We build research robots to order for university and company labs that study how people and robots work together. They ask for an indoor mobile robot that meets standing people at chest height: it guides, follows, talks, and fetches small things from tables.

1. Volume: 60 a year. The gripper and the laser scanner are options, and must come off without opening the base.
2. Travel: 0.8 m/s on dry, level floors. It climbs 11% ramps up to 3 m long and crosses 15 mm door sills.
3. Room: it turns on the spot inside a 750 mm circle and passes under a 2.0 m door head.
4. Mass: 40 kg at most, so that two people can lift it.
5. Payload: 8 kg on a top surface 1.1 to 1.4 m high. It must not tip on the ramp with that load.
6. Fetching: it takes objects up to 190 mm wide and 2.5 kg from near the edge of tables 700 to 750 mm high (free below 600 mm), and lifts them 150 mm clear. The height must hold if power fails.
7. Equipment to carry:
   - laser scanner, 155 wide, 156 deep, 181 high, 4.5 kg, 24 V 20 W, four M6 holes in its back at 110 x 90
   - pan-tilt camera, base 100 x 112, 12 W, near the top
   - thermal camera, 94 x 169 x 92, 1.4 kg, 6 W, moving with the gripper
   - all-round camera, 56 across, 0.4 kg, 3 W, at standing eye height, 1.5 to 1.7 m
   - computer board, 203 x 146, 25 W, and a 5 W radio
8. Contact: it senses people and furniture before touching them, low at front and rear and at chest height ahead. A touch of 10 N at front or rear must be reported.
9. Stopping: a stop button within a standing person's reach. From full speed on the level it stops within 0.5 m, also when power fails.
10. Supply: 12 V, 2 hours with everything on, batteries changed without tools.
11. Making: we have a general workshop for machining, sheet work, welding, printing and electronics, and suppliers for castings, mouldings, extrusions, gears, springs, coatings and circuit boards.

**Design reasoning**

**What the brief really loads**

The ramp and the top payload set the base. I estimate 31.9 kg for the robot, with its centre of mass 439 mm high. With 8 kg on top that rises to (31.9 x 439 + 8 x 1,300) / 39.9 = about 610 mm. An 11% ramp leans it 6.3 degrees.

At the 40 kg limit plus payload, the ramp and 2% rolling drag take 48 x 9.81 x 0.129 = 61 N, or 3.0 N m at each of two 195 mm wheels.

The table sets the body. A low base rolls under the table top, and the gripper reaches over it.

**Layout and what lost**

| Choice | Taken | Alternative | Why it loses |
|---|---|---|---|
| Steering | two driven wheels, casters behind | steered front axle | with a 250 mm wheelbase and 40 degrees of lock, the outer wheel runs a circle near 1 m; 750 mm is allowed |
| Rear support | two casters, 140 mm apart | one caster | the loaded robot tips over a diagonal at atan(62/610) = 5.8 degrees; the ramp is 6.3 |
| Wheel motors | one above the other, belt to each axle | in line with the wheels | two 131 mm motors leave 7 mm of the 269 mm between the side plates, and their 8 mm shafts carry the robot |
| Body | two uprights, 254 mm apart inside | one central post | the 169 mm thermal camera then stands ahead of the post and moves the load forward |
| Lift | lead screw | toothed belt | 6.5 kg drops at power loss unless a brake is added |

The axle lies 95 mm ahead of the centre of mass. With the casters swung forward, their contacts are 94 mm behind it, so the margins fore and aft are equal.

**Wheels and drives**

- Each 12 V gearmotor gives 1.7 N m at 120 rpm. AT5 pulleys of 20 and 30 teeth make that 1.7 x 1.5 x 0.95 = 2.4 N m and 80 rpm, or 0.8 m/s.
- The current limit allows 5 N m for short climbs. The gearhead then carries about twice its rating, so this is no continuous duty.
- A 12 mm steel axle runs in two 6001 bearings, 15.5 mm apart between centres. A wheel carries about 120 N. A 60 N sideways scrub at the floor gives 5.9 N m, and the outer bearing then sees about 0.6 kN from the wheel, before the belt's pull, against a static rating near 2.4 kN.
- The rim is split, so the tyre needn't pass a lip.

**Stopping without tipping**

Peak torque could brake at 2 x 5 / 0.0975 / 31.9 = 3.2 m/s², but the casters lift at 9.81 x 95 / 439 = 2.1, at about 1.5 with the payload on top, and at 9.81 x 77 / 610 = 1.2 with it at the front of its rim. Normal stops on the level are therefore ramped at 1 m/s². If the robot still pitches, as the unpowered stop's 55 / 39.9 = 1.4 can make it, two glides 20 mm above the floor and 160 mm ahead of the axle touch at 7 degrees. Down an 11% ramp, with the payload at the front of its rim, the casters lift at 9.81 x (77/610 - 0.11) = 0.16, so almost any stop there ends on the glides. Stopping there isn't met yet: the axle must go further forward, and its place and the downhill braking be worked out, then tested.

Each of the three stop buttons, and a power failure, drops a relay that shorts the wheel motors. I estimate 55 N of drag at 0.8 m/s.

**Lift and gripper**

- The lift motor gives 0.12 N m. On a 2 mm lead at 30% efficiency that is 0.12 x 2π x 0.3 / 0.002 = 113 N. Gripper, thermal camera and object need about 6.5 x 9.81 = 64 N. At 30% efficiency the screw can't be driven back by its load.
- A 15 mm profile rail inside the right upright guides the lift. The load hangs 146 mm from the carriage's face and gives 9.3 N m. The object, 114 mm ahead of the rail, adds 24.5 x 0.114 = 2.8 N m. Both are small for a long carriage rated at 6.37 kN.
- An 8 mm arm reaches out through a 10 mm slot, and stops 25 mm short of both slot ends to leave room for a finger.
- One pinion of 10 mm pitch radius drives two opposed racks, so the paddles stay centred. The motor's 0.7 N m gives 35 N a paddle. Holding 2.5 kg then needs a friction of 24.5 / 70 = 0.35 from the foam pads.

**Sensing before touching, and touching**

Three arrays of eight sonar discs look out low at front and rear, and ahead at chest height. Ten bumper segments slide on pins against two springs each: 4.1 N at rest, 7.9 N at the 6 mm stop. A bridge holds each switch pressed and a hit lifts it off, so no blow reaches the switch.

Beams ahead of the uprights find the table's edge.

**Pieces at 60 a year**

This volume pays for no moulds, so shapes come from sheet, bar and printing.

| Pieces | Material | Process | What it asks of the shape |
|---|---|---|---|
| Shell, trays, covers, sonar bands, decks, bumper carriers | aluminium 5052-H32, mostly 1.6 and 3 mm | laser, bend; most powder-coated | 20 mm screw flanges, pressed-in nuts |
| Caster, axle and motor plates | 6061-T6, 6 and 4 mm | laser | flat outlines |
| Bearing housings, hubs, mast foot | 6061-T6 | turning | both bearing seats in one chucking |
| Lift block, gripper body, paddles | 6061-T6 | milling | plain blocks |
| Uprights | 6063-T6 channel, 90 x 25 x 3 | sawing, milling | constant section |
| Axles; pinion | steel C45 | turning; axles ground, pinion hobbed | shoulders; open teeth |
| Racks | brass C360 | milling | straight bar |
| Wheel guards, rims, motor cap | PA12 | powder printing | 2 to 4 mm walls |
| Battery guides; bumper bushes | acetal | sawing; turning | plain bar and round shapes |
| Battery contacts | phosphor bronze | laser, bend, tin | spring leaf |
| Load rim | rubber | cutting from 10 mm sheet | flat outline |

Bought: motors, pulleys, belts, tyres, bearings, casters, rail, screw, batteries, converter, sensors, switches and connectors.

**Supply and cables**

Three 12 V, 7.2 Ah lead-acid batteries slide in from the rear under sprung contacts, each with its own fuse. One 2.5 kg battery is easy to handle. A key on the door refuses a battery that is the wrong way round.

Each upright's loom plugs into the base under a wheel guard. The gripper's loom hangs in a loop inside the right upright and has its own plug.

**Assembly and service**

Floor pan and bumpers come first, then one side with its drive, the battery tray, the board shelf and the other side. Casters and wheels follow. The deck arrives with its lower sonar and both uprights. Then come the nose with the computer, the scanner, the batteries, the gripper, the top and the covers.

Fuses lie under a hatch, and the computer draws out with the nose. Belts are reached from below, once the casters, floor pan and bumpers are off.

**Check against the brief**

1. Options: met. Gripper and scanner unplug and unscrew from outside.
2. Speed: met, 0.8 m/s. Ramp: met for short climbs, 2.5 N m a wheel as designed with payload, above the 2.4 rated and below the 5 peak. At the ramp's foot the glides clear the floor by only about 2 mm, to be tested. Sill: missed from a creep. Lifting the casters over 15 mm takes 119 x 1.33 = 158 N, and the drives push 103 N. With the payload the driven wheels fall short too: 120 x 0.052 = 6.2 N m each, against 5. A run-up with an empty robot is to be tested. Larger casters and stronger gearmotors must go in, and the base must make room for both; mass, tipping, stopping and the drives' fuse and relay are then to be worked out anew. From a creep the driven tyres also need a friction of 52/82.5 = 0.63 at the sill's edge, to be tested.
3. Room: met. It turns in 650 mm and stands 1.8 m high over its cable loop.
4. Mass: 31.9 kg by estimate; cables and fasteners may add about 3 kg. That leaves about 5 of the 40 kg for the changes named here, whose mass has to be worked out. To be weighed.
5. Payload: top at 1,248 mm, met. With the load over the robot's centre of mass, tipping is estimated at 8.5 degrees the worst way, against 6.3. The mast's foot pushes a wide load forward: with its centre 50 mm ahead, atan(85/610) = 7.9 degrees remain. At a rear corner of the bare deck, 190 mm out over the worst diagonal, only atan((91 - 38)/610) = 5.0 would remain. A rubber rim, 10 mm high and glued to the deck, therefore keeps the centre of a load set inside or across it within 89 mm ahead and 75 mm over that diagonal: atan(77/610) = 7.2 and atan((91 - 15)/610) = 7.1 degrees remain, to be tested. Without the optional 4.5 kg scanner only about atan(70/642) = 6.2 remain over that diagonal, a miss on the ramp: ballast must take its place, its mass worked out. The rim costs deck area: 98 mm of depth is left inside it. A load up to 240 mm deep can stand level across the rim, and rocks if its centre lies outside. But 129 mm of bare deck is left behind the rim, and a load set down there, beside the mast, can still stand level at a rear corner with 5.0 degrees: on the ramp not yet met. A guard must keep loads off the deck outside the rim; its shape has to be worked out.
6. Fetching: opening 215 mm and 180 mm of lift above a 750 mm table, counted from where the paddles' hanging leads just clear it, met. The lift holds its height without power, but the paddles may lose the object: not yet met. The 2.5 kg grip depends on friction and is to be tested. The paddles reach only 77 mm past the edge beams, so a round object over 2 x 77 = 154 mm wide, standing whole on the table, isn't held at its middle: missed up to 190. Longer paddles must go in, and the grip and lift loads be worked out anew.
7. Equipment: met. All of it has a place, and the mast camera's mirror is near 1.56 m.
8. Sensing: covered by the layout, range to be tested. Touch: under 8 N for a square hit, met by calculation; hits at a segment's end are to be tested.
9. Stop buttons: met from all sides. The one at 1,120 mm on the left upright serves front and rear. It faces inward, so someone at the side would have to reach round the upright; each cover therefore has a further button on its outside, at 1,075 mm. These stand 5 mm wider than the bumpers, so a door post may press one: they must be sunk into the covers, behind the bumpers' width. Stopping: 39.9 x 0.8² / 55 = 0.46 m without rolling drag, and 0.50 m if cables and fasteners add 3 kg; to be tested.
10. Run time: at 92 / 12 / 3 = 2.6 A a 7.2 Ah lead-acid battery gives only about 0.7 of its rating, so 259 Wh x 0.7 / 92 W = 1.97 h: just missed. Batteries of about 9 Ah must go in, their size and mass worked out and the run time tested. Battery change: by hand, met.
11. Making: met by the processes in the table above; extrusions, coatings, pinions, springs and circuit boards come from our suppliers.

Trade-offs so far: no friction brake, so an unpowered robot rolls down a ramp and must be parked on the level. Each wheel motor needs a spring-applied brake, its torque and delay worked out so that the casters stay down. The racks don't lock, so without power only gearbox drag holds the object; the grip motor needs a brake too, with a hand release; its torque and its place have to be worked out. The bumpers report a touch but can't stop the robot from full speed within their 6 mm, so the controller slows it to 0.05 m/s near whatever the sonar sees in its path. With 20 ms to react and 1 m/s² it then runs on for 1.0 + 1.3 = 2.3 mm after the switch, which opens at about 1.2. Slowing starts 0.8 m from a disc: braking takes 0.32 m, a round of eight pings 0.19, and the bumper is up to 0.19 ahead of the disc, 0.70 in all. What the sonar misses is still met at full speed. That hazard stays open: the blow has to be worked out, and deeper, softer bumpers made to suit.

To the buyer: the model that follows doesn't yet have the larger casters and stronger gearmotors, the wheel motors' brakes, the grip motor's brake, the guard that keeps loads off the deck outside the rim, the axle further forward, the ballast for a missing scanner, the longer paddles, the larger batteries, the softer bumpers and the sunk stop buttons, and we release no robot before all of them are in and the tests named above are passed.

design.py (build123d, millimetres) builds the pieces and their assembly, and ends with product, the parts list, where each made piece names the folder of its shop programs. Its other words: bodies: what moves as one, the first standing still; joins: how the copies of a body hold; joints: a tree, each at 0 in the pose drawn; stops: copies that meet at the end of a range; couples: gears, screws, belts and cables; followers: pushed along until they touch; rolls: how it runs on the floor; springs: their two ends; cables: drawn only; order: each copy with the way it comes from, and how far; show: about six seconds of the product at work; along: threaded on before the wire is fixed; carries: the load of its use; yearly: how many are made in a year; spec: the ratings, loads, sizes and flows of such a product; drives: what moves each axis; tools: tool points with their payload; unit: two parts of one bought reducer or screw. Part 1 of 5:

FILE: design.py
"""Chest-high interaction robot on a two-wheel base. It faces -y; its left is +x; the origin is on the floor, behind the axle."""

import math
from functools import cache

from build123d import *


# Sheet and screws
T, BEND_R = 1.6, 2  # body sheet and its inner bend radius
SETBACK = T + BEND_R
FLANGE, FLANGE_HOLE = 20, 12  # a screwed flange and its hole, from the outer face
PITCH = {2: 0.4, 3: 0.5, 4: 0.7, 5: 0.8, 6: 1}
CLEAR = {2: 2.4, 3: 3.4, 4: 4.5, 5: 5.5, 6: 6.6}
CLINCH_HOLE = {3: 4.2, 4: 5.4, 5: 6.4}
GROMMET_HOLE, GROMMET_BORE, WIDE_GROMMET_HOLE = 22, 18, 30  # the cables pass with their plugs on
PRESS = 0.01  # of a bearing ring on its seat
# D-subminiature shells E and B to MIL-DTL-24308, mounted from the front: the lengths of nose, rear shell and cut-out, and the pitch of the jack posts
SHELL_E, SHELL_B = dict(nose=16.3, rear=19.3, cutout=22.2, pitch=25), dict(nose=38.4, rear=41.3, cutout=44.3, pitch=47)
D_HIGH, D_SLOPE, D_CORNER = dict(nose=7.9, rear=10.7, cutout=13), 10, 2.1
D_FACE, D_BACK, D_HOOD, D_OUTLET = 7, 6, 32, (10, 27)  # a socket's face and back, its plug's hood, and where the loom leaves it

# Base shell
HALF = 136  # half width over the side plates
PAN_Z, PAN_FRONT, PAN_REAR = 44.6, -90, 100  # top of the floor pan and its two lips
NOSE_Y, NOSE_HALF, NOSE_CORNER_Y = -146, 82, -92
NOSE_FOOT = 45  # half the flange that stands on the bumper's carrier
TAIL_Y, DOOR_HALF = 190, 109  # the hinges' knuckles stay 2.4 outside the batteries' guides
BAND_Z, BAND_H = 205, 50
DECK_T, DECK_OVER, WING = 3, 8, 158
DECK_UNDER = BAND_Z + BAND_H
DECK_Z = DECK_UNDER + DECK_T
SHELF_UNDER = BAND_Z - T
GUARD_X, GUARD_KNEE, GUARD_LOW, GUARD_WALL = 192.5, 221, 168, 2.5
VENT, SIDE_VENTS = (44, 5), [(y, z) for y in (12, 156) for z in (184, 194)]  # air for the computer and the batteries
PAN_VENTS = [(x, y) for x in (-60, 0, 60) for y in (20, 32, 44, 56)]
TYPE_PLATE, TYPE_PLATE_AT = (58, 30, 0.5), (-35, 112)
PANEL, PANEL_WINDOW, PANEL_Y, PANEL_ROW, PANEL_SOCKET_X = (160, 70), (132, 50), 178, 13, 28
ROCKER_X, BUTTON_X, LAMP_X, BUTTON_D = -52, (-22, -2, 18, 38), 57, 12
PORTS, PORTS_BODY, PORTS_AT = (78, 28, 1.5), (56, 20, 14), (118, 146)  # the computer's monitor, keyboard and network sockets
PORTS_ELBOW = (16, 12, 10)  # it turns the panel's lead forward, between the side plate and the left battery
LOOM_SOCKET_Z = 232  # each upright plugs into its side plate under the wheel guard

# Sonar arrays; an array's origin is the middle of its open back
FACETS, SIDE_FACET, SIDE_DISC = (10, 30, 50), 52, 25
FACET = HALF / sum(math.cos(math.radians(a)) for a in FACETS)
FRONT_RING_Y, REAR_RING_Y, TOP_RING_Y = -40, 132, 46
GUARD_Y = (FRONT_RING_Y + REAR_RING_Y) / 2
DISC_HOLE, DISC_RIM, TENON = 38.5, 40.5, 14
RING_POSTS, RING_CABLE, RING_CABLE_HOLE = ((60, -90), (110, -14)), (0, -88), 16

# Batteries, trays and boards
BATTERY, BATTERY_PITCH, BATTERY_Y, BLADE_X, BLADE_Z = (65, 151, 94), 72, 31.5, 22, 97.5
TRAY_UNDER, BULKHEAD_Y, BULKHEAD_TOP, BULKHEAD_HALF = 100, 29, 192, 110
TRAY_Z = TRAY_UNDER + T
GUIDE, GUIDE_Y, GUIDE_SCREWS = (6, 140, 10), 108, (-60, 12)
COMPUTER, COMPUTER_Y, COMPUTER_HOLES, COMPUTER_UNDER = (203, 146), -47, (190, 134), 153
DRAWER_HALF, DRAWER_RIB, DRAWER_FRONT, DRAWER_TENON_X, DRAWER_TENON = 106, 12, 60, 60, 16  # the computer's tray draws out with the nose
BOARD_T, STANDOFF, BOARD_HOLE = 1.6, 8, 3.2
BOARDS = {"power": (214, 100), "controller": (176, 56), "sonar": (100, 54)}
BOARD_EDGE, BOARD_RESTS = 5, (-13, 13)  # from a board's edge to its screws; two supports bear the controller's middle when a plug goes in
POWER_Y, CONTROLLER_Y, SONAR_BOARD_Y, CONVERTER_Z, CONVERTER_FOOT = 80, 0, -41, 345, 3.5
SOCKETS = {  # where each cable plugs into its board
    "power": {"switch": (-73, 22), "start": (-25, 30), "stop": (96, 36), "charger": (38, 29), "left wheel": (64, -35), "right wheel": (27, -35), "lift": (-94, -43), "grip": (-94, -32),
              "controller": (-36, -43), "computer": (-99, 30), "converter": (-37, 29), "top deck": (-99, 42), "thermal camera": (-80, 36)},
    "controller": {"power": (-36, 22), "sonar 1": (-6, -22), "sonar 2": (0, 22), "sonar 3": (23, 22), "panel": (45, 22), "user serial": (61, 22), "left beam": (72, 22), "joystick": (78, 0),
                   "lamps": (-70, -22), "front bumper": (-54, -22), "left table": (-38, -22), "right table": (-26, -22), "serial": (14, -22), "rear bumper": (31, -22),
                   "right beam": (-78, 11), "limits": (-78, 1), "paddles": (-78, -9)},
    "sonar": {"controller": (0, 21), **{k: (x, -21) for k, x in enumerate((5, -5, 15, -15, 25, -25, 35, -35))}},
}
SHELF_CABLE, BAY_CABLE_X = (108, -16), 116
# A bronze leaf under the power board bears on each blade. It is bent 4.4 further than it sits: 7 N, and 5 to 9 N for a battery 1 lower or taller
LEAF_W, LEAF_T, LEAF_FOOT, LEAF_TIP, LEAF_SLOPE, LEAF_RISE, LEAF_FREE, LEAF_Y = 14, 0.8, 14, 7, 13, 30, 5, 15
LEAF_WINDOW, BLADE_T = (20, 28, 77), 0.8
KEEPER, KEEPER_Y = (20, 34, 6), 59  # with the door's key, it holds a battery down
DOOR_KEY, DOOR_KEY_Z = (190, 15, 3), 200  # it passes over the cases, and meets the blades of a battery that is the wrong way round
HINGE_X, HINGE_Z, DOOR_LIP, DOOR_LIP_END, DOOR_PAD, DOOR_PAD_Z = DOOR_HALF + 0.5, (125, 180), 12, 60, (176, 14, 8), 128  # soft foam, squeezed by a quarter
LATCH_AT, LATCH_REACH, LATCH_W, LATCH_T, LATCH_RAMP, LATCH_RAMP_ANGLE, LATCH_NUT_HOLE = (-121, 152), 27, 14, 3, 1.5, 20, 7.5
BATTERY_STOP, LINER, LINER_Y = (200, 40, BATTERY_Y - BULKHEAD_Y), (208, 54, 0.5), 104.5  # the liners keep the live blades from the metal above them
LINER_LIP, LINER_GAP, LINER_HOLE = 3.5, 1, 9  # at the bay's mouth the liner runs to the sonar floor's edge, and turns up round it
HATCH, HATCH_WINDOW, HATCH_Y = (180, 68), (160, 52), 100  # over the fuses and the power board's sockets
CONTROLLER_WINDOW, CONTROLLER_WINDOW_Y, BUZZER_AT, SOUND_HOLE = (172, 52), 2, (29, -4), 10  # the foot of the scanner's bracket is its lid

# Wheels and drives; x of the left one
TYRE_D, TYRE_W, RIM_D, TRACK = 195, 47, 130, 328
AXLE_Y, AXLE_Z = -45, TYRE_D / 2  # the axle lies 95 ahead of the centre of mass
TYRE_STRETCH = 1  # on the radius
AXLE_D, AXLE_END, COLLAR_D = 12, 104, 16
SEAT_D, SLIP_D = AXLE_D + PRESS, AXLE_D - 0.02  # ground to m5 under the bearings; pulley and hub slide on
BEARING_D, BEARING_W, SPACER_L, SPACER_BORE, SHOULDER_BORE = 28, 8, 7.5, 12.1, 24  # 6001
BEARING_X = HALF - T
COLLAR_X = BEARING_X + 2 * BEARING_W + SPACER_L
HUB_X, HUB_L = 163, 18
HOUSING_D, HOUSING_FLANGE, HOUSING_FLANGE_T, HOUSING_PCD, HOUSING_END = 36, 58, 7, 46, 160.5
KEY, KEY_L, KEYWAY, HUB_KEYWAY = 4, 12, 2.5, 1.8  # DIN 6885
KEYS_X = (119, 172)
CLIP_GROOVE, CLIP_SLOT = 11.5, 1.1  # DIN 471
HUB_BOSS, HUB_PILOT, HUB_SKIRT, HUB_FLANGE, HUB_FLANGE_T, HUB_PCD = 28, 42, 38, 64, 8, 54
RIM_W, RIM_LIP, RIM_WALL, RIM_WEB, RIM_HOLES, RIM_HOLE_D, RIM_PCD = 38, 3, 3, 4, 6, 22, 92  # the rim is split, so that the tyre needn't pass a lip
PLATE_T, POST_L, POST_FLATS, TENSION = 4, 30, 7, 3
BELT_PITCH, BELT_TEETH, AXLE_TEETH, MOTOR_TEETH, BELT_X = 5, 45, 30, 20, 111.5
MOTOR_C, MOTOR_RISE, MOTOR_BOSS, MOTOR_PCD = 49.36, 28, 16, 38
MOTOR_Y, MOTOR_Z = MOTOR_C * math.cos(math.radians(MOTOR_RISE)), MOTOR_C * math.sin(math.radians(MOTOR_RISE))
AXLE_PLATE_X = BEARING_X - PLATE_T
MOTOR_X = AXLE_PLATE_X - POST_L - PLATE_T
DRIVE_POSTS = ((61, -8), (31, -17), (8, 39))
CASTER_X, CASTER_Y = 70, 174  # two casters, as far apart as they can swivel inside the rear bumper
CASTER_D, CASTER_H, CASTER_TRAIL, CASTER_TOP, CASTER_HOLES = 75, 94, 30, (77, 67, 2.5), (61.5, 51.5)
CASTER_PLATE, CASTER_WINDOW = (258, 72, 6), (84, 74)

# Bumpers; a segment's origin is the middle of its face, with +y inward
BUMPER_FRONT, BUMPER_REAR, BUMPER_PITCH, BUMPER_ANGLES = AXLE_Y - 225, 275, 100, (19, 48)
SKID_HALF, SKID_Y, SKID_LIP, SKID_T = 85, BUMPER_FRONT + 18, 57, 3
GLIDE_X, GLIDE_Y, GLIDE_D, GLIDE_H, GLIDE_SEAT = 60, AXLE_Y - 160, 40, 20, 9  # they meet the floor at 7 degrees of pitch, before the robot can tip
SEGMENT_LOW, SEGMENT_TOP, SEGMENT_W = 59, 86, 88
PAD_W, PAD_T, BUMPER_TRAVEL = 94, 5, 6
CARRIER_UNDER, CARRIER_T, TAB_IN, TAB_OUT = 88, 3, 12, 42
PROP_D = 7.1  # self-clinching spacers between the rear carrier and the casters' plate
CARRIER_Z = CARRIER_UNDER + CARRIER_T
SKID_POST_L = round(CARRIER_UNDER - PAN_Z + T)
SWITCH_T, SWITCH_HOLES, SWITCH_TAGS, RISER, SWITCH_SLOT = 6.4, 9.5, -9.3, (16, 7, 6), (6, 3)  # each switch is set in two slots
LEVER_HINGE, LEVER_L, LEVER_T, LEVER_SLOPES = (-8.6, 7.6), 16, 0.3, (12.5, 2)  # free, and pressed as far as it may be
SWITCH_TRIPS, SWITCH_HELD = 9.14, 8.7  # the lever's tip over the holes
# A segment slides on two plain pins, and a bridge across their ends holds its switch pressed. A hit lifts the bridge off the lever, so that no blow
# reaches the switch: it opens after about 1.2, where a square hit gives 6, and one at either end 2 or more
PIN_X, PIN_Z, PIN_L, BUMPER_SWITCH_Y = 32, 74, 20, 34
BRIDGE_HALF, BRIDGE_END, BRIDGE_Z, BRIDGE_RAMP = 14, 38, (69, 76, 82), (30, 39)  # its crown is cut away over the casters' wheels
BUSH_BORE, BUSH_HOLE, BUSH_PRESS, BUSH_L, BUSH_FLANGE, BUSH_FLANGE_T = 5.2, 8, 0.08, 10, 12, 1
TAB_Y = PAD_T + PIN_L - BUSH_FLANGE_T - CARRIER_T
SPRING_D, SPRING_WIRE, SPRING_COILS, SPRING_FREE, SPRING_L = 10, 0.6, 5, 21, TAB_Y - PAD_T - T
SENSOR_AT, SENSOR_W, SENSOR_D, SENSOR_PIVOT, SENSOR_TOP = (120, BUMPER_FRONT + 91), 48, 26, 24, 48
SENSOR_YAW, SENSOR_TILT = 10, 15  # they meet a table's height of 720 inside the robot's own lane, 250 ahead of the bumper

# Laser scanner
SCANNER_Y, SCANNER_Z, SCANNER_W, SCANNER_H, SCANNER_FRONT, SCANNER_BACK = -21, 274, 155, 181, -74, 82
WINDOW_LOW, WINDOW_TOP, WINDOW_R = 14, 106, (64, 70)
STAND_T, STAND_R, STAND_FRONT, STAND_SIDE = 3, 4, -28, ((120, 272), (107, 297), (77, 350), (77, 410))

# Uprights; x of the left one
COLUMN_X, COLUMN_Y, COLUMN_W, COLUMN_LEG, COLUMN_WALL = 127, 20, 90, 25, 3  # depth and wall
COLUMN_MID, COLUMN_BACK, WEB_X = COLUMN_Y + COLUMN_W / 2, COLUMN_Y + COLUMN_W, COLUMN_X + COLUMN_WALL
COVER_X, COVER_LOW, CREASE_Z, TOP_UNDER, SLOPE_BACK = 190, 366, 1106, 1245, 45
SLOPE = math.atan2(SLOPE_BACK, TOP_UNDER - CREASE_Z)
COVER_SCREW_X, COVER_SCREW_Z = 140, (400, 738, 1080)
COVER_STOP_AT = (40, 1075)  # a stop button on each cover's outside, ahead of the cables and above the lift
GRILLE_X, GRILLE_UP, GRILLE, GRILLE_PITCH, GRILLE_HOLE = 167, 97, (5, 11), 5, 3.2
BRACKET_T = COLUMN_LEG - COLUMN_WALL
FOOT = dict(wide=80, high=44, across=28, rows=(22, 36), inset=12)
HEAD = dict(wide=38, high=44, across=11, rows=(22, 36), inset=7)
HEAD_Y, BRACKET_TAP = 87.5, 11
PLUG_AT, PLUG_HOLE, STOP_AT, STOP_HOLE, DUCT_AT, DUCT_HOLE = (94, 606), 16, (62, 1120), 16.2, (85, 1178), GROMMET_HOLE
# A beam stands 31 ahead of each cover, from the base deck's wing up to a reflector under the top sonar: a table's edge breaks it
BEAM_AT, BEAM_D, BEAM_L, REFLECTOR_D, REFLECTOR_T = (145.5, -13), 12, 36, 18, 2.5

# Top deck
TOP_Z, TOP_BACK = TOP_UNDER + DECK_T, 200
LOAD_RIM, LOAD_RIM_W, LOAD_RIM_H = ((95, -39), (75, 71)), 6, 10  # it keeps the centre of a load set inside or across it near the robot's; the deck outside it still needs a guard
TOP_BAND_Z = TOP_UNDER - BAND_H
BOX_FRONT, BOX_BACK, BOX_LOW, RADIO_Y = 47, 190, 1153, 130  # depths
CAMERA_Y, CAMERA_BASE, TILT_Z = -10, (100, 112, 12), 1130
CAMERA_Z = TOP_BAND_Z - T
CAMERA_SCREWS = (60, 84)
MICROPHONE_D, MICROPHONE_Z = 9.7, 1166  # behind the camera

# Lift, inside the right upright
GRIPPER_Z, LIFT_TRAVEL, RAIL_Y, RAIL_Z, RAIL_L, RAIL_PITCH, RAIL_H = 964, 300, 72, 815, 400, 40, 16
CARRIAGE_HOLES, LEAD_X, LEAD_D, LEAD_PITCH, LEAD_NUT, LEAD_NUT_PCD = 25, -163, 10, 2, 14, 20
BLOCK_T, BLOCK_FRONT, BLOCK_BACK, ARM_T, ARM_END = 32, 48, 90, 8, -40
BLOCK_X = -WEB_X - RAIL_H
MOUNT_Z, MOUNT_T, MOUNT_Y, MOUNT_REACH = 574, 10, (42, 88), 52
HANGER_Z, HANGER_T, HANGER_W, HANGER_REACH, SMALL_BEARING = 1022, 12, 34, 48, (6, 19, 6)  # 626
HANGER_BORE, BEARING_CAP, BEARING_CAP_HOLE = 16, (30, 32), (10, 10.5)  # the cap takes the thrust when the gripper presses down
TIE_Z, LOOP_X, LOOP_Y, LOOP_LOW = 572, (-140, -184), 31, 535  # the loop of the gripper's cables
CARRIAGE_L, OVERRUN, LIFT_STOP_Y, STOP_POST_D, STOP_POST_HOLE = 58.8, 3, 54.5, 8, 4.1  # past the limit switches, the block meets two round posts inside the upright
LIMIT_Y, LIMIT_MARGIN = 91.5, 0.6  # with a feeler of this thickness between block and post, each switch is slid in its slots until it trips
SLOT_Y, SLOT_R, FINGER_GAP = (39, 49), 4, 25  # the arm stops a finger's room short of both ends of its slot
SLOT_END, SLOT_END_R, SLOT_COVER_LAP = (28, 40), 9, (3, 13)  # the slot's wide upper end passes the plug of the gripper's loom, and a cover shuts it
ARM_NOTCH, ARM_TIE = (-150, -104, 10), (-165, 6)  # the loom passes the slot in an open notch of the arm
GEARBOX_OFF, GEARBOX_RING, GEARBOX_BOSS = 7, 31, 12  # the 37 mm gearmotors
COUPLING_D, COUPLING_L, COUPLING_SCREWS = 16, 24, (5, 19)

# Gripper; its origin is the middle of the body's back
GRIPPER_Y, GRIPPER_W, GRIPPER_H, GRIPPER_D, BACK_T = 37, 218, 60, 22, 3
LIFT_ENDS = (GRIPPER_Z - LIFT_TRAVEL - GRIPPER_H / 2 - OVERRUN, GRIPPER_Z + GRIPPER_H / 2 + OVERRUN)
SLOT_Z = (LIFT_ENDS[0] - FINGER_GAP, LIFT_ENDS[1] + FINGER_GAP)
OPENING, MODULE, PINION_TEETH = 215, 1, 20
PINION_R = MODULE * PINION_TEETH / 2
PINION_FACE, PINION_HUB, PINION_HUB_L, PINION_Y, PINION_POCKET = 8, 14, 7.5, -3.5, ((24, 12.1), (18, 19.5))
RACK, RACK_X, RACK_PLAY = 12, (-112, 6), 0.1
RACK_Z = PINION_R - MODULE + RACK / 2
WINDOW_HALF, WINDOW_W, TONGUE_X, TONGUE_SCREWS = 86.6, 8, (-52, -24), (-46, -30)
STRIP, PADDLE, FOAM_T, PADDLE_ARM_T, PADDLE_ARM_Z = (176, 10, 1.5), (25, 95, 30), 2, 8, (1, 19)
PADDLE_POCKET, PADDLE_SCREW_X, PADDLE_SCREW_Z, ARM_RELIEF, SUNK, SUNK_D = (66, 20, 20), (8.5, 20.5), 8, 0.5, 3.5, 6
ARM_Y = -GRIPPER_D - STRIP[2] - ARM_RELIEF
PADDLE_ROOT, POCKET_IN, EYE_PITCH, EYE_HOLE, FORCE_FILM = ARM_Y - PADDLE_ARM_T, 6, 46, 4.1, (13, 0.3)  # two beams and a force sensor in each paddle
POCKET_Y, POCKET_X = PADDLE_ROOT - PADDLE[1] + POCKET_IN + PADDLE_POCKET[0] / 2, FOAM_T + PADDLE[0] - PADDLE_POCKET[2]
BODY_SCREW_X, BODY_SCREW_Z, SHELF_SCREWS, SHELF_T, CAP_SCREWS, CAP_FLANGE = (55, 95), 25.5, (60, -17), 3, 28, 3
TIP_ROOM, COUNTERSINK, HEAD_SUNK = (4, 2), 7.2, 0.24  # past the cap's screws; of the motor's screws, below the racks
THERMAL, THERMAL_FRONT, THERMAL_SCREWS = (94, 169, 92), -24, ((0, 85), (30, 20))  # the lens stays behind the paddles' roots
SHELF_BACK, SHELF_TAIL, SHELF_LOW, GRIPPER_SOCKET_Z = 118, 34, 1, 13  # the shelf's tail carries the gripper's socket

# Mast and aerial
MAST_Y, LOWER_TUBE, UPPER_TUBE, TUBE_WALL, MAST_PLAY = 100, 22, 14, 1.5, 0.2
FOOT_D, FOOT_FLANGE, FOOT_FLANGE_T, FOOT_H, FOOT_PCD = 32, 54, 6, 35, 43
CLAMP_Z, CLAMP_D, CLAMP_H, CLAMP_SEAT = 1432, 27, 29, 14
MAST_HEAD_Z, MAST_PLATE_T, MAST_HEAD_H, OMNI_X, OMNI_D, OMNI_PCD, OMNI_HOLE, OMNI_SPIGOT = 1628, 12, 34, 38, 56, 44, 32, 20
C_MOUNT, C_MOUNT_PITCH, C_MOUNT_L = 25.4, 0.794, 4  # 1-32 UN
UPPER_TUBE_L, MAST_CABLE_AT = 280, (33, 132)
AERIAL_AT = (0, 155)  # behind the mast

LEFT, RIGHT, FRONT, BACK, UP, DOWN = (Vector(*v) for v in ((1, 0, 0), (-1, 0, 0), (0, -1, 0), (0, 1, 0), (0, 0, 1), (0, 0, -1)))
CUT, KEEP, BASED = Mode.SUBTRACT, Mode.INTERSECT, (Align.CENTER, Align.CENTER, Align.MIN)


# ---------------------------------------------------------------- sketches and features

def outline(*corners):
    """A polygon; a third number rounds that corner."""
    with BuildSketch() as flat:
        turn = sum(a[0] * b[1] - a[1] * b[0] for a, b in zip(corners, corners[1:] + corners[:1]))
        Polygon(*[c[:2] for c in (corners if turn > 0 else corners[::-1])], align=None)
        for x, y, radius in (c for c in corners if len(c) == 3):
            fillet(flat.vertices().sort_by_distance((x, y, 0))[0], radius)
    return flat.sketch


def symmetric(*corners):
    """The corners on +x, and their images."""
    return [*corners, *[(-c[0], *c[1:]) for c in corners[::-1] if c[0]]]


def oblong(u0, u1, v0, v1, radius=0):
    return outline(*[(u, v, radius) if radius else (u, v) for u, v in ((u0, v0), (u1, v0), (u1, v1), (u0, v1))])


def parallel(path, by):
    """The path moved to its left."""
    normals = [Vector(a[1] - b[1], b[0] - a[0]).normalized() for a, b in zip(path, path[1:])]
    shifts = [(m + n) * (by / (1 + m.dot(n))) for m, n in zip(normals[:1] + normals, normals + normals[-1:])]
    return [(p[0] + s.X, p[1] + s.Y) for p, s in zip(path, shifts)]


def folded(*path, t=T, r=BEND_R):
    """The section of a folded sheet that lies to the left of the path."""
    near, far = list(path), parallel(path, t)
    for k, (a, b, c) in enumerate(zip(path, path[1:], path[2:]), 1):
        leftward = (b[0] - a[0]) * (c[1] - b[1]) > (b[1] - a[1]) * (c[0] - b[0])
        near[k], far[k] = (*near[k], r + t * leftward), (*far[k], r + t * (not leftward))
    return outline(*near, *far[::-1])


def slab(sketch, axis, start, end, mode=Mode.ADD):
    """Extrudes a sketch between two places on an axis; the sketch's axes are the other two, in order."""
    plane, way = {"x": (Plane.YZ.offset(start), LEFT), "y": (Plane.XZ.offset(-start), BACK), "z": (Plane.XY.offset(start), UP)}[axis]
    extrude(plane * sketch, abs(end - start), way if end > start else -way, mode=mode)


def turned(*profile, mode=Mode.ADD):
    """Revolves (radius, z) corners about z."""
    revolve(Plane.XZ * outline(*profile), Axis.Z, mode=mode)


def block(x0, x1, y0, y1, z0, z1, mode=Mode.ADD):
    with Locations(((x0 + x1) / 2, (y0 + y1) / 2, (z0 + z1) / 2)):
        Box(abs(x1 - x0), abs(y1 - y0), abs(z1 - z0), mode=mode)


def rods(seats, d, start, end, mode=Mode.ADD):
    """A cylinder on the axis of each seat."""
    with Locations(*[at * Pos(0, 0, min(start, end)) for at in seats]):
        Cylinder(d / 2, abs(end - start), align=BASED, mode=mode)


def holes(seats, d, depth=8):
    rods(seats, d, 0.5, -depth, CUT)


def tapped(seats, m, depth, below=0):
    """Blind threads that begin so far below their seats; the tap drill goes three pitches deeper."""
    core = m - PITCH[m]
    rods(seats, m, 0.5 - below, -below - depth, CUT)
    rods(seats, core, -below, -below - depth - 3 * PITCH[m], CUT)


def hexagon(flats, start, end, mode=Mode.ADD):
    with BuildSketch() as flat:
        RegularPolygon(flats / 2, 6, major_radius=False)
    slab(flat.sketch, "z", start, end, mode)


def d_shape(shell, part, grown=0):
    """The nose, rear shell or cut-out of a D-subminiature socket; its length is taken over the rounded corners."""
    slope, high, radius = math.radians(D_SLOPE), D_HIGH[part] / 2 + grown, D_CORNER + grown
    half = shell[part] / 2 + grown + radius * (1 / math.tan(math.pi / 4 - slope / 2) - 1)
    return outline(*symmetric((half - 2 * high * math.tan(slope), -high, radius), (half, high, radius)))


def d_cutouts(seats, shell, wall):
    with BuildSketch() as flat:
        add(d_shape(shell, "cutout"))
        SlotCenterToCenter(shell["pitch"], 3.2)
    for at in seats:
        extrude(at * flat.sketch, wall, -out_of(at), mode=CUT)


def switch_slots(risers, wall):
    """For the screws of the switches on these risers."""
    with BuildSketch() as flat:
        with GridLocations(SWITCH_HOLES, 1, 2, 1):
            SlotOverall(*SWITCH_SLOT, rotation=90)
    for at in risers:
        extrude(at * flat.sketch, wall, -out_of(at), mode=CUT)


def seat(x, y, z, out=UP):
    """Where a screw's head or a fitting sits, with its z pointing out of the work."""
    level = UP.cross(out) if abs(out.Z) < 0.99 else LEFT
    return Location(Plane((x, y, z), level, out))


def pair(x, y, z, out=UP):
    return [seat(x, y, z, out), seat(-x, y, z, Vector(-out.X, out.Y, out.Z))]


def grid(x, y, z, wide, deep, out=UP):
    return [seat(x + u * wide / 2, y + v * deep / 2, z, out) for u in (-1, 1) for v in (-1, 1)]


def circle_of(count, d, start=0):
    return [(d / 2 * math.cos(a), d / 2 * math.sin(a)) for a in (math.radians(start + k * 360 / count) for k in range(count))]


def on(frames, seats):
    return [frame * at for frame in frames for at in seats]


def behind(seats, depth):
    """The seats on the far face of the work."""
    return [at * Pos(0, 0, -depth) * Rot(180, 0, 0) for at in seats]


def above(seats, height):
    return [at * Pos(0, 0, height) for at in seats]


def facing(angle):
    """The level direction that is so many degrees to the left of straight ahead."""
    return Vector(math.sin(math.radians(angle)), -math.cos(math.radians(angle)), 0)


def out_of(at):
    return Plane(at).z_dir


HERE = [Location()]

# ---------------------------------------------------------------- frames of the sub-assemblies

DRIVES = [Pos(0, AXLE_Y, AXLE_Z) * Rot(0, turn, 0) for turn in (0, 180)]  # left, right
RINGS = [Pos(0, FRONT_RING_Y, BAND_Z), Pos(0, REAR_RING_Y, BAND_Z) * Rot(0, 0, 180), Pos(0, TOP_RING_Y, TOP_BAND_Z)]
BUMPERS = [Pos(0, BUMPER_FRONT, 0), Pos(0, BUMPER_REAR, 0) * Rot(0, 0, 180)]
SENSORS = [Pos(s * SENSOR_AT[0], SENSOR_AT[1], CARRIER_Z) * Rot(0, 0, s * SENSOR_YAW) for s in (1, -1)]
SENSOR_HEADS = on(SENSORS, [Pos(0, 0, SENSOR_PIVOT) * Rot(-SENSOR_TILT, 0, 0) * Pos(0, 0, -SENSOR_PIVOT)])
SCANNER = Pos(0, SCANNER_Y, SCANNER_Z)
COLUMNS = {s: Location(Plane((s * COLUMN_X, COLUMN_MID, DECK_Z), UP, LEFT * s)) for s in (1, -1)}
FEET = [Pos(s * WEB_X, COLUMN_MID, DECK_Z) * Rot(0, 0, 90 - 90 * s) for s in (1, -1)]
HEADS = [Pos(s * WEB_X, HEAD_Y, TOP_UNDER) * Rot(180, 0, 90 - 90 * s) for s in (1, -1)]
GRIPPER = Pos(0, GRIPPER_Y, GRIPPER_Z)
JAWS = [GRIPPER, GRIPPER * Rot(0, 180, 0)]  # left, right
CAMERA = Pos(0, CAMERA_Y, CAMERA_Z)
CASTERS = [Pos(s * CASTER_X, CASTER_Y, CASTER_H) for s in (1, -1)]
LIFT_MOTOR = Pos(LEAD_X, RAIL_Y, MOUNT_Z)
GRIP_MOTOR = Location(Plane((0, BACK_T, 0), DOWN, FRONT)) * Rot(0, 0, 180)
MAST_HEAD = Pos(0, MAST_Y, MAST_HEAD_Z)
BOARD_Z = SHELF_UNDER + STANDOFF
POWER_BOARD, CONTROLLER_BOARD = Pos(0, POWER_Y, BOARD_Z), Pos(0, CONTROLLER_Y, BOARD_Z)
CONVERTER = seat(0, SCANNER_Y + SCANNER_BACK + STAND_T, CONVERTER_Z, BACK) * Rot(0, 0, 90)
SONAR_BOARD = Pos(0, SONAR_BOARD_Y, STANDOFF - T)
COMPUTER_AT = Pos(0, COMPUTER_Y, COMPUTER_UNDER + STANDOFF)
HINGES = [seat(HINGE_X, TAIL_Y, z, BACK) for z in HINGE_Z]
LATCH = seat(LATCH_AT[0], TAIL_Y, LATCH_AT[1], BACK)
PORT_PANEL = seat(HALF, *PORTS_AT, LEFT)

RING = [(0, -SIDE_FACET - FACET * sum(math.sin(math.radians(a)) for a in FACETS))]
for _a in FACETS:
    RING.append((RING[-1][0] + FACET * math.cos(math.radians(_a)), RING[-1][1] + FACET * math.sin(math.radians(_a))))
RING_PATH = [(-HALF, 0), *[(-x, y) for x, y in RING[:0:-1]], *RING, (HALF, 0)]
DISCS = [at for a, b, angle in zip(RING, RING[1:], FACETS) for at in pair((a[0] + b[0]) / 2, (a[1] + b[1]) / 2, BAND_H / 2, facing(angle))] + pair(HALF, -SIDE_DISC, BAND_H / 2, LEFT)
TENONS = [at * Pos(0, -BAND_H / 2 - T / 2, -T / 2) for at in DISCS[2:4] + DISCS[6:]]

SEGMENTS, _corner = [Location()], Vector(BUMPER_PITCH / 2, 0)
for _a in BUMPER_ANGLES:
    _half = facing(_a + 90) * BUMPER_PITCH / 2
    SEGMENTS = [Pos(-(_corner + _half).X, (_corner + _half).Y) * Rot(0, 0, -_a), *SEGMENTS, Pos(_corner + _half) * Rot(0, 0, _a)]
    _corner += _half * 2
ALL_SEGMENTS = on(BUMPERS, SEGMENTS)


def nose_seat(x, z):
    """A place on one of the nose's slanted faces."""
    return seat(x, NOSE_Y + abs(x) - NOSE_HALF, z, facing(math.copysign(45, x)))


def slope_seat(side, up):
    """A place on the inside of a cover's sloping face, behind the grille."""
    way = Vector(0, math.sin(SLOPE), math.cos(SLOPE))
    return Location(Plane(Vector(side * GRILLE_X, COLUMN_Y, CREASE_Z) + way * up, LEFT, LEFT.cross(way)))


def board_holes(name):
    wide, deep = (size - 2 * BOARD_EDGE for size in BOARDS[name])
    if name == "power":  # over the middle of each battery, between its contacts
        return [seat(k * BATTERY_PITCH, s * deep / 2, BOARD_T) for k in (-1, 0, 1) for s in (-1, 1)]
    return grid(0, 0, BOARD_T, wide, deep)


def jack_posts(shell, z=0):
    return pair(shell["pitch"] / 2, 0, z)


def switch_on(riser, way):
    """A switch on its riser, with the tip of its lever toward the riser's +x or -x."""
    return riser * (Pos(0, 0, RISER[2]) if way > 0 else Pos(0, 0, RISER[2] + SWITCH_T) * Rot(0, 180, 0))


def bracket_holes(wide, high, across, rows, inset):
    """Through the column's web, and through the deck."""
    return [seat(-COLUMN_WALL, s * across, z, RIGHT) for s in (1, -1) for z in rows], [seat(inset, s * across, -DECK_T, DOWN) for s in (1, -1)]


# ---------------------------------------------------------------- seats of screws and fittings

FLANGE_X = HALF - FLANGE_HOLE
PAN_SCREWS = [at for y in (-70, 40, 82) for at in pair(FLANGE_X, y, PAN_Z - T, DOWN)]
SKID_SCREWS = grid(0, -51, PAN_Z - T - SKID_T, 90, 42, DOWN)
FRONT_CARRIER_SCREWS = [seat(x, PAN_FRONT - FLANGE_HOLE + T, CARRIER_Z) for x in (-95, 0, 95)]
REAR_CARRIER_SCREWS = [at for x in (65, 120) for at in pair(x, PAN_REAR + FLANGE_HOLE - T, CARRIER_Z)]
PROP_X, PROP_Y = 121, 162
PROP_SCREWS = pair(PROP_X, PROP_Y, CARRIER_UNDER, DOWN)
CARRIER_CABLE, REAR_CABLE = seat(64, -123, CARRIER_Z), seat(0, 132, CARRIER_Z)
GLIDES, SKID_POST_HEADS = pair(GLIDE_X, GLIDE_Y, PAN_Z - T - SKID_T, DOWN), pair(GLIDE_X, GLIDE_Y, CARRIER_Z)
NOSE_SCREWS, NOSE_FOOT_SCREWS = [nose_seat(s * 127, 190) for s in (1, -1)], pair(30, NOSE_Y - FLANGE_HOLE + T, CARRIER_Z + T)
DRAWER_STUDS = pair(45, NOSE_Y, COMPUTER_UNDER + T - FLANGE_HOLE, BACK)
NOSE_LAMPS, CHARGE_SOCKET = [nose_seat(x, 168) for x in (-115, -92)], nose_seat(101, 146)
TRAY_SCREWS = [at for y in (55, 162) for at in pair(HALF, y, TRAY_UNDER + FLANGE_HOLE, LEFT)]
SHELF_SIDE_SCREWS = [at for y in (10, 80) for at in pair(HALF, y, SHELF_UNDER + FLANGE_HOLE, LEFT)]
LOOM_SOCKETS, PORT_SCREWS = pair(HALF, GUARD_Y, LOOM_SOCKET_Z, LEFT), on([PORT_PANEL], pair(PORTS[0] / 2 - 4.5, 0, PORTS[2]))
DECK_SCREWS = [at for y in (-26, 8, 121) for at in pair(FLANGE_X, y, DECK_Z)]
GUARD_SCREWS = [at for y in (-30, 122) for at in pair(147, y, DECK_Z)]
DECK_CABLE = seat(103, 92, DECK_Z)
PANEL_SCREWS = grid(0, PANEL_Y, DECK_Z + T, PANEL[0] - 12, PANEL[1] - 12)
PANEL_BUTTONS, PANEL_LAMPS = [seat(x, PANEL_Y - PANEL_ROW, DECK_Z + T) for x in BUTTON_X], [seat(LAMP_X, PANEL_Y - PANEL_ROW + y, DECK_Z + T) for y in (-7, 7)]
PANEL_SOCKETS = pair(PANEL_SOCKET_X, PANEL_Y + PANEL_ROW, DECK_Z + T)  # serial port, joystick
STAND_SCREWS = grid(0, 12, DECK_Z + STAND_T, 196, 48)
SCANNER_HOLES = [at for z in (26, 116) for at in pair(55, SCANNER_BACK + STAND_T, z, BACK)]
GUIDES = [Pos(k * BATTERY_PITCH, GUIDE_Y, TRAY_Z) for k in (-1.5, -0.5, 0.5, 1.5)]
GUIDE_HOLES = [seat(0, y, -T, DOWN) for y in GUIDE_SCREWS]
BATTERIES = [Pos(k * BATTERY_PITCH, BATTERY_Y, TRAY_Z) for k in (-1, 0, 1)]
CONTACTS = [Pos(k * BATTERY_PITCH + s * BLADE_X, LEAF_Y) for k in (-1, 0, 1) for s in (-1, 1)]  # on the power board; minus, plus
CASTER_PLATE_SCREWS = grid(0, PROP_Y, TRAY_Z, 2 * PROP_X, 26)
CASTER_SCREWS = on(CASTERS, grid(0, 0, -CASTER_TOP[2], *CASTER_HOLES, DOWN))
HINGE_HOLES = {s: [seat(s * 7.5, y, 1) for y in (-13, 13)] for s in (-1, 1)}  # frame leaf, door leaf
COMPUTER_SCREWS = grid(0, 0, BOARD_T, *COMPUTER_HOLES)
CONVERTER_HOLES = [seat(0, y, CONVERTER_FOOT) for y in (-34, 34)]
SHELF_WAYS = pair(*SHELF_CABLE, BAND_Z)
HATCH_SCREWS = pair(HATCH[0] / 2 - 5, HATCH_Y, DECK_Z + T)
BOARD_SCREWS = on([POWER_BOARD], board_holes("power")) + on([CONTROLLER_BOARD], board_holes("controller"))

HOUSING_SCREWS = [seat(AXLE_PLATE_X, y, z, RIGHT) for y, z in circle_of(4, HOUSING_PCD, 45)]
POST_SCREWS = [seat(HALF, y, z, LEFT) for y, z in DRIVE_POSTS]
MOTOR_PLATE_SCREWS = [seat(MOTOR_X, y, z, RIGHT) for y, z in DRIVE_POSTS]
MOTOR_SCREWS = [seat(MOTOR_X + PLATE_T, MOTOR_Y + y, MOTOR_Z + z, LEFT) for y, z in circle_of(4, MOTOR_PCD, 45)]
RIM_SCREWS = [seat(x, y, TRACK / 2 - RIM_WEB, DOWN) for x, y in circle_of(4, HUB_PCD, 45)]

PINS = pair(PIN_X, PAD_T, PIN_Z, BACK)
BUMPER_RISER = Pos(0, BUMPER_SWITCH_Y, CARRIER_UNDER) * Rot(0, 180, 0)
SWITCH_SCREWS = pair(SWITCH_HOLES / 2, 0, RISER[2] + SWITCH_T)  # over a riser
SENSOR_FOOT_SCREWS, SENSOR_PIVOTS = pair(12, 0, -CARRIER_T, DOWN), pair(SENSOR_W / 2 + T, 0, SENSOR_PIVOT, LEFT)
SENSOR_CABLES = on(SENSORS, [Pos(0, SENSOR_D / 2 + 14)])

POST_FEET = [at for x, y in RING_POSTS for at in pair(x, y, -T, DOWN)]
POST_HEADS = behind(POST_FEET, T + BAND_H + DECK_T)
CAMERA_HOLES = grid(0, 0, T, *CAMERA_SCREWS)

COVER_SCREWS = {s: [seat(s * COVER_SCREW_X, y, z, out) for z in COVER_SCREW_Z for y, out in ((COLUMN_Y - T, FRONT), (COLUMN_BACK + T, BACK))] for s in (1, -1)}
BEAMS, REFLECTORS = pair(*BEAM_AT, DECK_Z), pair(*BEAM_AT, CAMERA_Z - T, DOWN)
REFLECTOR_ARMS = [Pos(0, 0, CAMERA_Z - T / 2) * Rot(0, turn, 0) for turn in (0, 180)]
COLUMN_PLUG = seat(COLUMN_X, *PLUG_AT, RIGHT)
STOP_BUTTON, DUCTS = seat(COLUMN_X, *STOP_AT, RIGHT), pair(COLUMN_X - T, *DUCT_AT, RIGHT)
COVER_STOPS = pair(COVER_X, *COVER_STOP_AT, LEFT)
STOP_BUTTONS, PANEL_NUTS = [STOP_BUTTON, *COVER_STOPS], behind([STOP_BUTTON], COLUMN_WALL) + behind(COVER_STOPS, T)
BOX_SCREWS = [at for y in (BOX_FRONT + FLANGE_HOLE, BOX_BACK - FLANGE_HOLE) for at in pair(58, y, TOP_Z)]
BOX_CABLE = [seat(x, BOX_FRONT, TOP_BAND_Z + 24, FRONT) for x in (-30, 30)]
RADIO_SCREWS = pair(40, RADIO_Y, BOX_LOW, DOWN)
MICROPHONE = seat(0, BOX_FRONT, MICROPHONE_Z, FRONT)
HEAD_SCREWS = behind(bracket_holes(**HEAD)[0], COLUMN_LEG)  # from outside, through a head bracket and its column, into the top box
MAST_SCREWS = [seat(x, MAST_Y + y, TOP_UNDER, DOWN) for x, y in circle_of(3, FOOT_PCD, 90)]
FOOT_SET_SCREWS = [seat(0, LOWER_TUBE / 2 + 6, z, BACK) for z in (15, 28)]
CLAMP_SCREW, HEAD_SCREW = seat(0, UPPER_TUBE / 2 + 10, 22, BACK), seat(-UPPER_TUBE / 2 - 10, 0, 20, RIGHT)
OMNI_SCREWS = [seat(x, y, -MAST_PLATE_T, DOWN) for x, y in circle_of(3, OMNI_PCD)]

RAIL_SCREWS = [seat(-WEB_X - 5.5, RAIL_Y, RAIL_Z + (k - 4.5) * RAIL_PITCH, RIGHT) for k in range(RAIL_L // RAIL_PITCH)]
BLOCK_SCREWS = [seat(BLOCK_X - BLOCK_T, RAIL_Y + u * CARRIAGE_HOLES / 2, GRIPPER_Z + v * CARRIAGE_HOLES / 2, RIGHT) for u in (-1, 1) for v in (-1, 1)]
ARM_SCREWS = [seat(BLOCK_X - x, BLOCK_FRONT - ARM_T, GRIPPER_Z + z, FRONT) for x in (12, 26) for z in (-22, 22)]
LIFT_STOPS = [seat(-WEB_X, LIFT_STOP_Y, z + s * STOP_POST_D / 2, RIGHT) for z, s in zip(LIFT_ENDS, (-1, 1))]
SLOT_COVER = seat(-COLUMN_X, SLOT_Y[0], SLOT_Z[1], LEFT)  # the middle of the lower edge of the slot's wide end
SLOT_COVER_SCREWS = pair(SLOT_END[0] / 2 - 5, SLOT_END[1] + SLOT_COVER_LAP[1] / 2, T)
LEAD_NUT_Z = GRIPPER_Z - GRIPPER_H / 2
LEAD_NUT_SCREWS = [seat(LEAD_X + s * LEAD_NUT_PCD / 2, RAIL_Y, LEAD_NUT_Z - 4, DOWN) for s in (1, -1)]
MOUNT_SCREWS = [seat(-COLUMN_X, y, MOUNT_Z + MOUNT_T / 2, LEFT) for y in (MOUNT_Y[0] + 8, MOUNT_Y[1] - 8)]
HANGER_SCREWS = [seat(-COLUMN_X, RAIL_Y + y, HANGER_Z + HANGER_T / 2, LEFT) for y in (-10, 10)]
BEARING_CAP_AT = Pos(LEAD_X, RAIL_Y, HANGER_Z + HANGER_T)
BEARING_CAP_SCREWS = [seat(s * BEARING_CAP_HOLE[0], -s * BEARING_CAP_HOLE[1], T) for s in (1, -1)]
GEARBOX_HOLES = [(x, y - GEARBOX_OFF) for x, y in circle_of(6, GEARBOX_RING, 30) if abs(x) > 1]
LIFT_MOTOR_SCREWS = [seat(x, y, MOUNT_T - 3) for x, y in GEARBOX_HOLES]
LIMIT_REACH = CARRIAGE_L / 2 + OVERRUN - LIMIT_MARGIN + SWITCH_TRIPS
LIMIT_RISERS = [Location(Plane((-WEB_X, LIMIT_Y, z), way, RIGHT)) for z, way in ((GRIPPER_Z + LIMIT_REACH, BACK), (GRIPPER_Z - LIFT_TRAVEL - LIMIT_REACH, FRONT))]
LIMITS = [switch_on(at, way) for at, way in zip(LIMIT_RISERS, (-1, 1))]
COUPLING = Pos(LEAD_X, RAIL_Y, MOUNT_Z + MOUNT_T + 1)
COUPLING_SET_SCREWS = [seat(0, 2.5 + 5, z, BACK) for z in COUPLING_SCREWS]

BODY_SCREWS = {s: [seat(s * x, BACK_T + ARM_T * (s < 0), z, BACK) for x in BODY_SCREW_X for z in (-BODY_SCREW_Z, BODY_SCREW_Z)] for s in (1, -1)}
GRIP_MOTOR_SCREWS = on([GRIP_MOTOR], [seat(x, y, BACK_T) for x, y in GEARBOX_HOLES])
CAP_AT = GRIP_MOTOR * Pos(0, -GEARBOX_OFF, 0) * Rot(180, 0, 0)
CAP_HOLES = [seat(0, s * CAP_SCREWS, CAP_FLANGE) for s in (1, -1)]
CAP_TIPS = above(on([CAP_AT], CAP_HOLES), -CAP_FLANGE - BACK_T)
PINION = GRIP_MOTOR * Pos(0, 0, BACK_T - PINION_Y)
PINION_SCREW = seat(0, 2.5 + 4, PINION_FACE + PINION_HUB_L / 2 - 0.25, BACK)
TONGUE_HOLES = [seat(x, ARM_Y - PADDLE_ARM_T + SUNK + ARM_RELIEF, RACK_Z, FRONT) for x in TONGUE_SCREWS]
PADDLE_SCREWS = [seat(x, ARM_Y - SUNK, PADDLE_SCREW_Z, BACK) for x in PADDLE_SCREW_X]
PADDLE_EYES, FORCE_HOLE = [seat(POCKET_X, POCKET_Y + s * EYE_PITCH / 2, 0, LEFT) for s in (1, -1)], seat(POCKET_X, POCKET_Y, 0, LEFT)
CAMERA_SHELF_SCREWS = pair(*SHELF_SCREWS, GRIPPER_H / 2 + SHELF_T)
THERMAL_HOLES = [seat(x, y, GRIPPER_H / 2, DOWN) for x, y in THERMAL_SCREWS]
GRIPPER_SOCKET = seat(0, SHELF_BACK, GRIPPER_SOCKET_Z, BACK) * Rot(0, 0, 180)


# ---------------------------------------------------------------- base shell, in the robot's frame

def make_floor_pan():
    with BuildPart() as pan:
        slab(folded((PAN_REAR + FLANGE - T, CARRIER_UNDER), (PAN_REAR - T, CARRIER_UNDER), (PAN_REAR - T, PAN_Z), (PAN_FRONT + T, PAN_Z),
                    (PAN_FRONT + T, CARRIER_UNDER), (PAN_FRONT - FLANGE + T, CARRIER_UNDER)), "x", -HALF, HALF)
        holes(PAN_SCREWS, CLEAR[4])
        holes(SKID_SCREWS + FRONT_CARRIER_SCREWS + REAR_CARRIER_SCREWS, CLINCH_HOLE[4])
        with BuildSketch(Plane.XY.offset(PAN_Z - T)):
            with Locations(*PAN_VENTS):
                SlotOverall(*VENT)
        extrude(amount=T, mode=CUT)
    return pan.part


def side_plate(drive):
    """The left side plate, with the holes of that drive."""
    tab_y = NOSE_CORNER_Y + T * math.sqrt(2)  # the front tab lies inside the nose
    front, rear, low = tab_y + SETBACK * math.tan(math.pi / 8), TAIL_Y - SETBACK, CARRIER_Z + 0.3
    top, step = SHELF_UNDER - 0.3, PAN_REAR - T - 0.5
    with BuildPart() as side:
        slab(outline((front, PAN_Z + SETBACK), (step, PAN_Z + SETBACK), (step, low), (rear, low), (rear, top), (REAR_RING_Y - 0.5, top),
                     (REAR_RING_Y - 0.5, DECK_UNDER - SETBACK), (FRONT_RING_Y + 0.5, DECK_UNDER - SETBACK), (FRONT_RING_Y + 0.5, top), (front, top)), "x", HALF - T, HALF)
        slab(folded((HALF - FLANGE, PAN_Z), (HALF, PAN_Z), (HALF, PAN_Z + FLANGE)), "y", front + 4, step - 4)
        slab(folded((HALF, DECK_UNDER - FLANGE), (HALF, DECK_UNDER), (HALF - FLANGE, DECK_UNDER)), "y", FRONT_RING_Y + 0.5, REAR_RING_Y - 0.5)
        slab(folded((HALF - 17, tab_y - 17), (HALF, tab_y), (HALF, tab_y + FLANGE)), "z", low, top)
        slab(folded((HALF, TAIL_Y - FLANGE), (HALF, TAIL_Y), (DOOR_HALF + 1, TAIL_Y)), "z", TRAY_UNDER + 0.5, top)
        holes(PAN_SCREWS + DECK_SCREWS + NOSE_SCREWS, CLINCH_HOLE[4])
        holes(TRAY_SCREWS + SHELF_SIDE_SCREWS, CLEAR[4])
        d_cutouts(LOOM_SOCKETS[:1], SHELL_B, T)
        holes([seat(HALF, AXLE_Y + y, AXLE_Z + drive * z, LEFT) for y, z in (*circle_of(4, HOUSING_PCD, 45), *DRIVE_POSTS)], CLEAR[4], 2)
        holes([seat(HALF, AXLE_Y, AXLE_Z, LEFT)], HOUSING_D + 0.3, 2)
        with BuildSketch(Plane.YZ.offset(HALF - T)):
            with Locations(*SIDE_VENTS):
                SlotOverall(*VENT)
        extrude(amount=T, mode=CUT)
        if drive > 0:
            holes(on(HINGES, HINGE_HOLES[-1]) + PORT_SCREWS, CLINCH_HOLE[3])
            with BuildSketch(Plane(PORT_PANEL)):
                RectangleRounded(PORTS_BODY[0] + 0.6, PORTS_BODY[1] + 0.6, 2)
            extrude(amount=-T, mode=CUT)
        else:
            holes([seat(-LATCH_AT[0], TAIL_Y, LATCH_AT[1], BACK)], LATCH_NUT_HOLE)
    return side.part


def make_left_side():
    return side_plate(1)


def make_right_side():
    return mirror(side_plate(-1), Plane.YZ)

def make_nose_cover():
    with BuildPart() as nose:
        slab(folded((0.5 - HALF, NOSE_CORNER_Y - 0.5), (-NOSE_HALF, NOSE_Y), (NOSE_HALF, NOSE_Y), (HALF - 0.5, NOSE_CORNER_Y - 0.5)), "z", CARRIER_Z + SETBACK, SHELF_UNDER - 0.3)
        slab(folded((NOSE_Y + T - FLANGE, CARRIER_Z), (NOSE_Y + T, CARRIER_Z), (NOSE_Y + T, CARRIER_Z + FLANGE)), "x", -NOSE_FOOT, NOSE_FOOT)
        holes(NOSE_SCREWS + NOSE_FOOT_SCREWS, CLEAR[4])
        rods(DRAWER_STUDS, 3, -1, 3, CUT)  # for self-clinching studs
        holes(NOSE_LAMPS, 5.1)
        holes([CHARGE_SOCKET], 8.2)
    return nose.part


def make_type_plate():
    with BuildPart() as plate:
        slab(oblong(-TYPE_PLATE[0] / 2, TYPE_PLATE[0] / 2, -TYPE_PLATE[1] / 2, TYPE_PLATE[1] / 2, 2), "z", 0, TYPE_PLATE[2])
    return plate.part


def make_skid_plate():
    with BuildPart() as skid:
        slab(folded((SKID_Y, SKID_LIP), (SKID_Y, PAN_Z - T - SKID_T), (-20, PAN_Z - T - SKID_T), t=SKID_T, r=SKID_T), "x", -SKID_HALF, SKID_HALF)
        holes(SKID_SCREWS + GLIDES, CLEAR[4])
    return skid.part


def tray(z, front, back):
    """A level sheet between the side plates, with a flange turned up at each."""
    edge = HALF - T
    slab(folded((-edge, z + FLANGE), (-edge, z), (edge, z), (edge, z + FLANGE)), "y", front, back)


def make_battery_tray():
    flat = HALF - T - SETBACK
    with BuildPart() as sheet:
        tray(TRAY_UNDER, BULKHEAD_Y + 8, TAIL_Y - 12)
        slab(oblong(-flat, flat, BULKHEAD_Y + BEND_R, TAIL_Y - T), "z", TRAY_UNDER, TRAY_Z)
        slab(folded((BULKHEAD_Y - T, BULKHEAD_TOP), (BULKHEAD_Y - T, TRAY_UNDER), (BULKHEAD_Y + FLANGE, TRAY_UNDER)), "x", -BULKHEAD_HALF, BULKHEAD_HALF)
        holes(TRAY_SCREWS, CLINCH_HOLE[4])
        holes(on(GUIDES, GUIDE_HOLES), CLEAR[3])
        holes(CASTER_PLATE_SCREWS + PROP_SCREWS, CLEAR[4], 16)
        holes(CASTER_SCREWS, CLEAR[6], 14)  # room for the tips of the casters' screws
        for x in (-DRAWER_TENON_X, DRAWER_TENON_X):  # the computer's tray rests in these
            block(x - DRAWER_TENON / 2 - 0.5, x + DRAWER_TENON / 2 + 0.5, BULKHEAD_Y - T, BULKHEAD_Y, COMPUTER_UNDER, COMPUTER_UNDER + 4, CUT)
    return sheet.part


def make_battery_guide():
    with BuildPart() as guide:
        Box(*GUIDE, align=BASED)
        holes(GUIDE_HOLES, 3, GUIDE[2] + 2)
    return guide.part


def make_battery_keeper():
    return mat(*KEEPER)


def make_battery_contact():
    """Under the power board, about its screw; the crown sits on a battery's blade."""
    slope, rise = math.radians(LEAF_SLOPE), math.radians(LEAF_RISE)
    crown = BOARD_Z - (TRAY_Z + BLADE_Z + BLADE_T / 2)
    drop = crown - BEND_R - LEAF_T + BEND_R * math.cos((rise - slope) / 2) / math.cos((rise + slope) / 2)
    knee = (-LEAF_FOOT / 2 - drop / math.tan(slope), -drop)
    tip = (knee[0] - LEAF_TIP * math.cos(rise), knee[1] + LEAF_TIP * math.sin(rise))
    with BuildPart() as leaf:
        slab(folded((LEAF_FOOT / 2, 0), (-LEAF_FOOT / 2, 0), knee, tip, t=LEAF_T), "x", -LEAF_W / 2, LEAF_W / 2)
        holes(HERE, BOARD_HOLE)
    return leaf.part


def make_battery_door():
    low, top, relief = TRAY_UNDER + 0.5, SHELF_UNDER - 3, DOOR_LIP_END + 2
    with BuildPart() as door:
        slab(outline((-DOOR_HALF, low, 2), (DOOR_HALF, low, 2), (DOOR_HALF, top, 2), (relief, top), (relief, top - 6), (-DOOR_HALF, top - 6)), "y", TAIL_Y - T, TAIL_Y)
        slab(folded((TAIL_Y - T + DOOR_LIP, top), (TAIL_Y - T, top), (TAIL_Y - T, top - 8)), "x", -DOOR_HALF, DOOR_LIP_END)  # stiffens it, and gives a grip
        holes(on(HINGES, HINGE_HOLES[1]), CLINCH_HOLE[3])
    return door.part


def make_door_key():
    long, leg, wall = DOOR_KEY
    with BuildPart() as angle:
        slab(outline((0, 0), (leg, 0), (leg, wall), (wall, wall), (wall, leg), (0, leg)), "x", -long / 2, long / 2)
    return angle.part


def mat(wide, deep, thick):
    with BuildPart() as pad:
        slab(oblong(-wide / 2, wide / 2, -deep / 2, deep / 2, 5), "z", 0, thick)
    return pad.part


def make_door_pad():
    return mat(*DOOR_PAD)


def make_battery_stop():
    return mat(*BATTERY_STOP)


def make_bay_liner():
    return mat(*LINER)


def make_mouth_liner():
    """Under the rear sonar floor, in its frame, with a lip before each of the four facets over the batteries."""
    half, t = LINER[0] / 2, LINER[2]
    end = RING[2][1] + (half - RING[2][0]) * math.tan(math.radians(FACETS[2]))
    lip = Plane.YZ * folded((-2, -T - t), (2 * t, -T - t), (2 * t, LINER_LIP), t=t, r=t)
    with BuildPart() as liner:
        slab(outline(*symmetric(*RING[:3], (half, end), (half, 0))), "z", -T - t, -T)
        for at in DISCS[:4]:
            facet = Location(Plane((at.position.X, at.position.Y, 0), out_of(at).cross(UP), UP))
            extrude(facet * lip, FACET / 2 - LINER_GAP, both=True)
        holes(above(POST_FEET[:2], t), LINER_HOLE)
    return liner.part


def latch_blank():
    with BuildPart() as blank:
        slab(oblong(-LATCH_REACH, 8, -LATCH_W / 2, LATCH_W / 2, 5), "z", 0, LATCH_T)
        holes(above(HERE, LATCH_T), 4.3)
    return blank.part
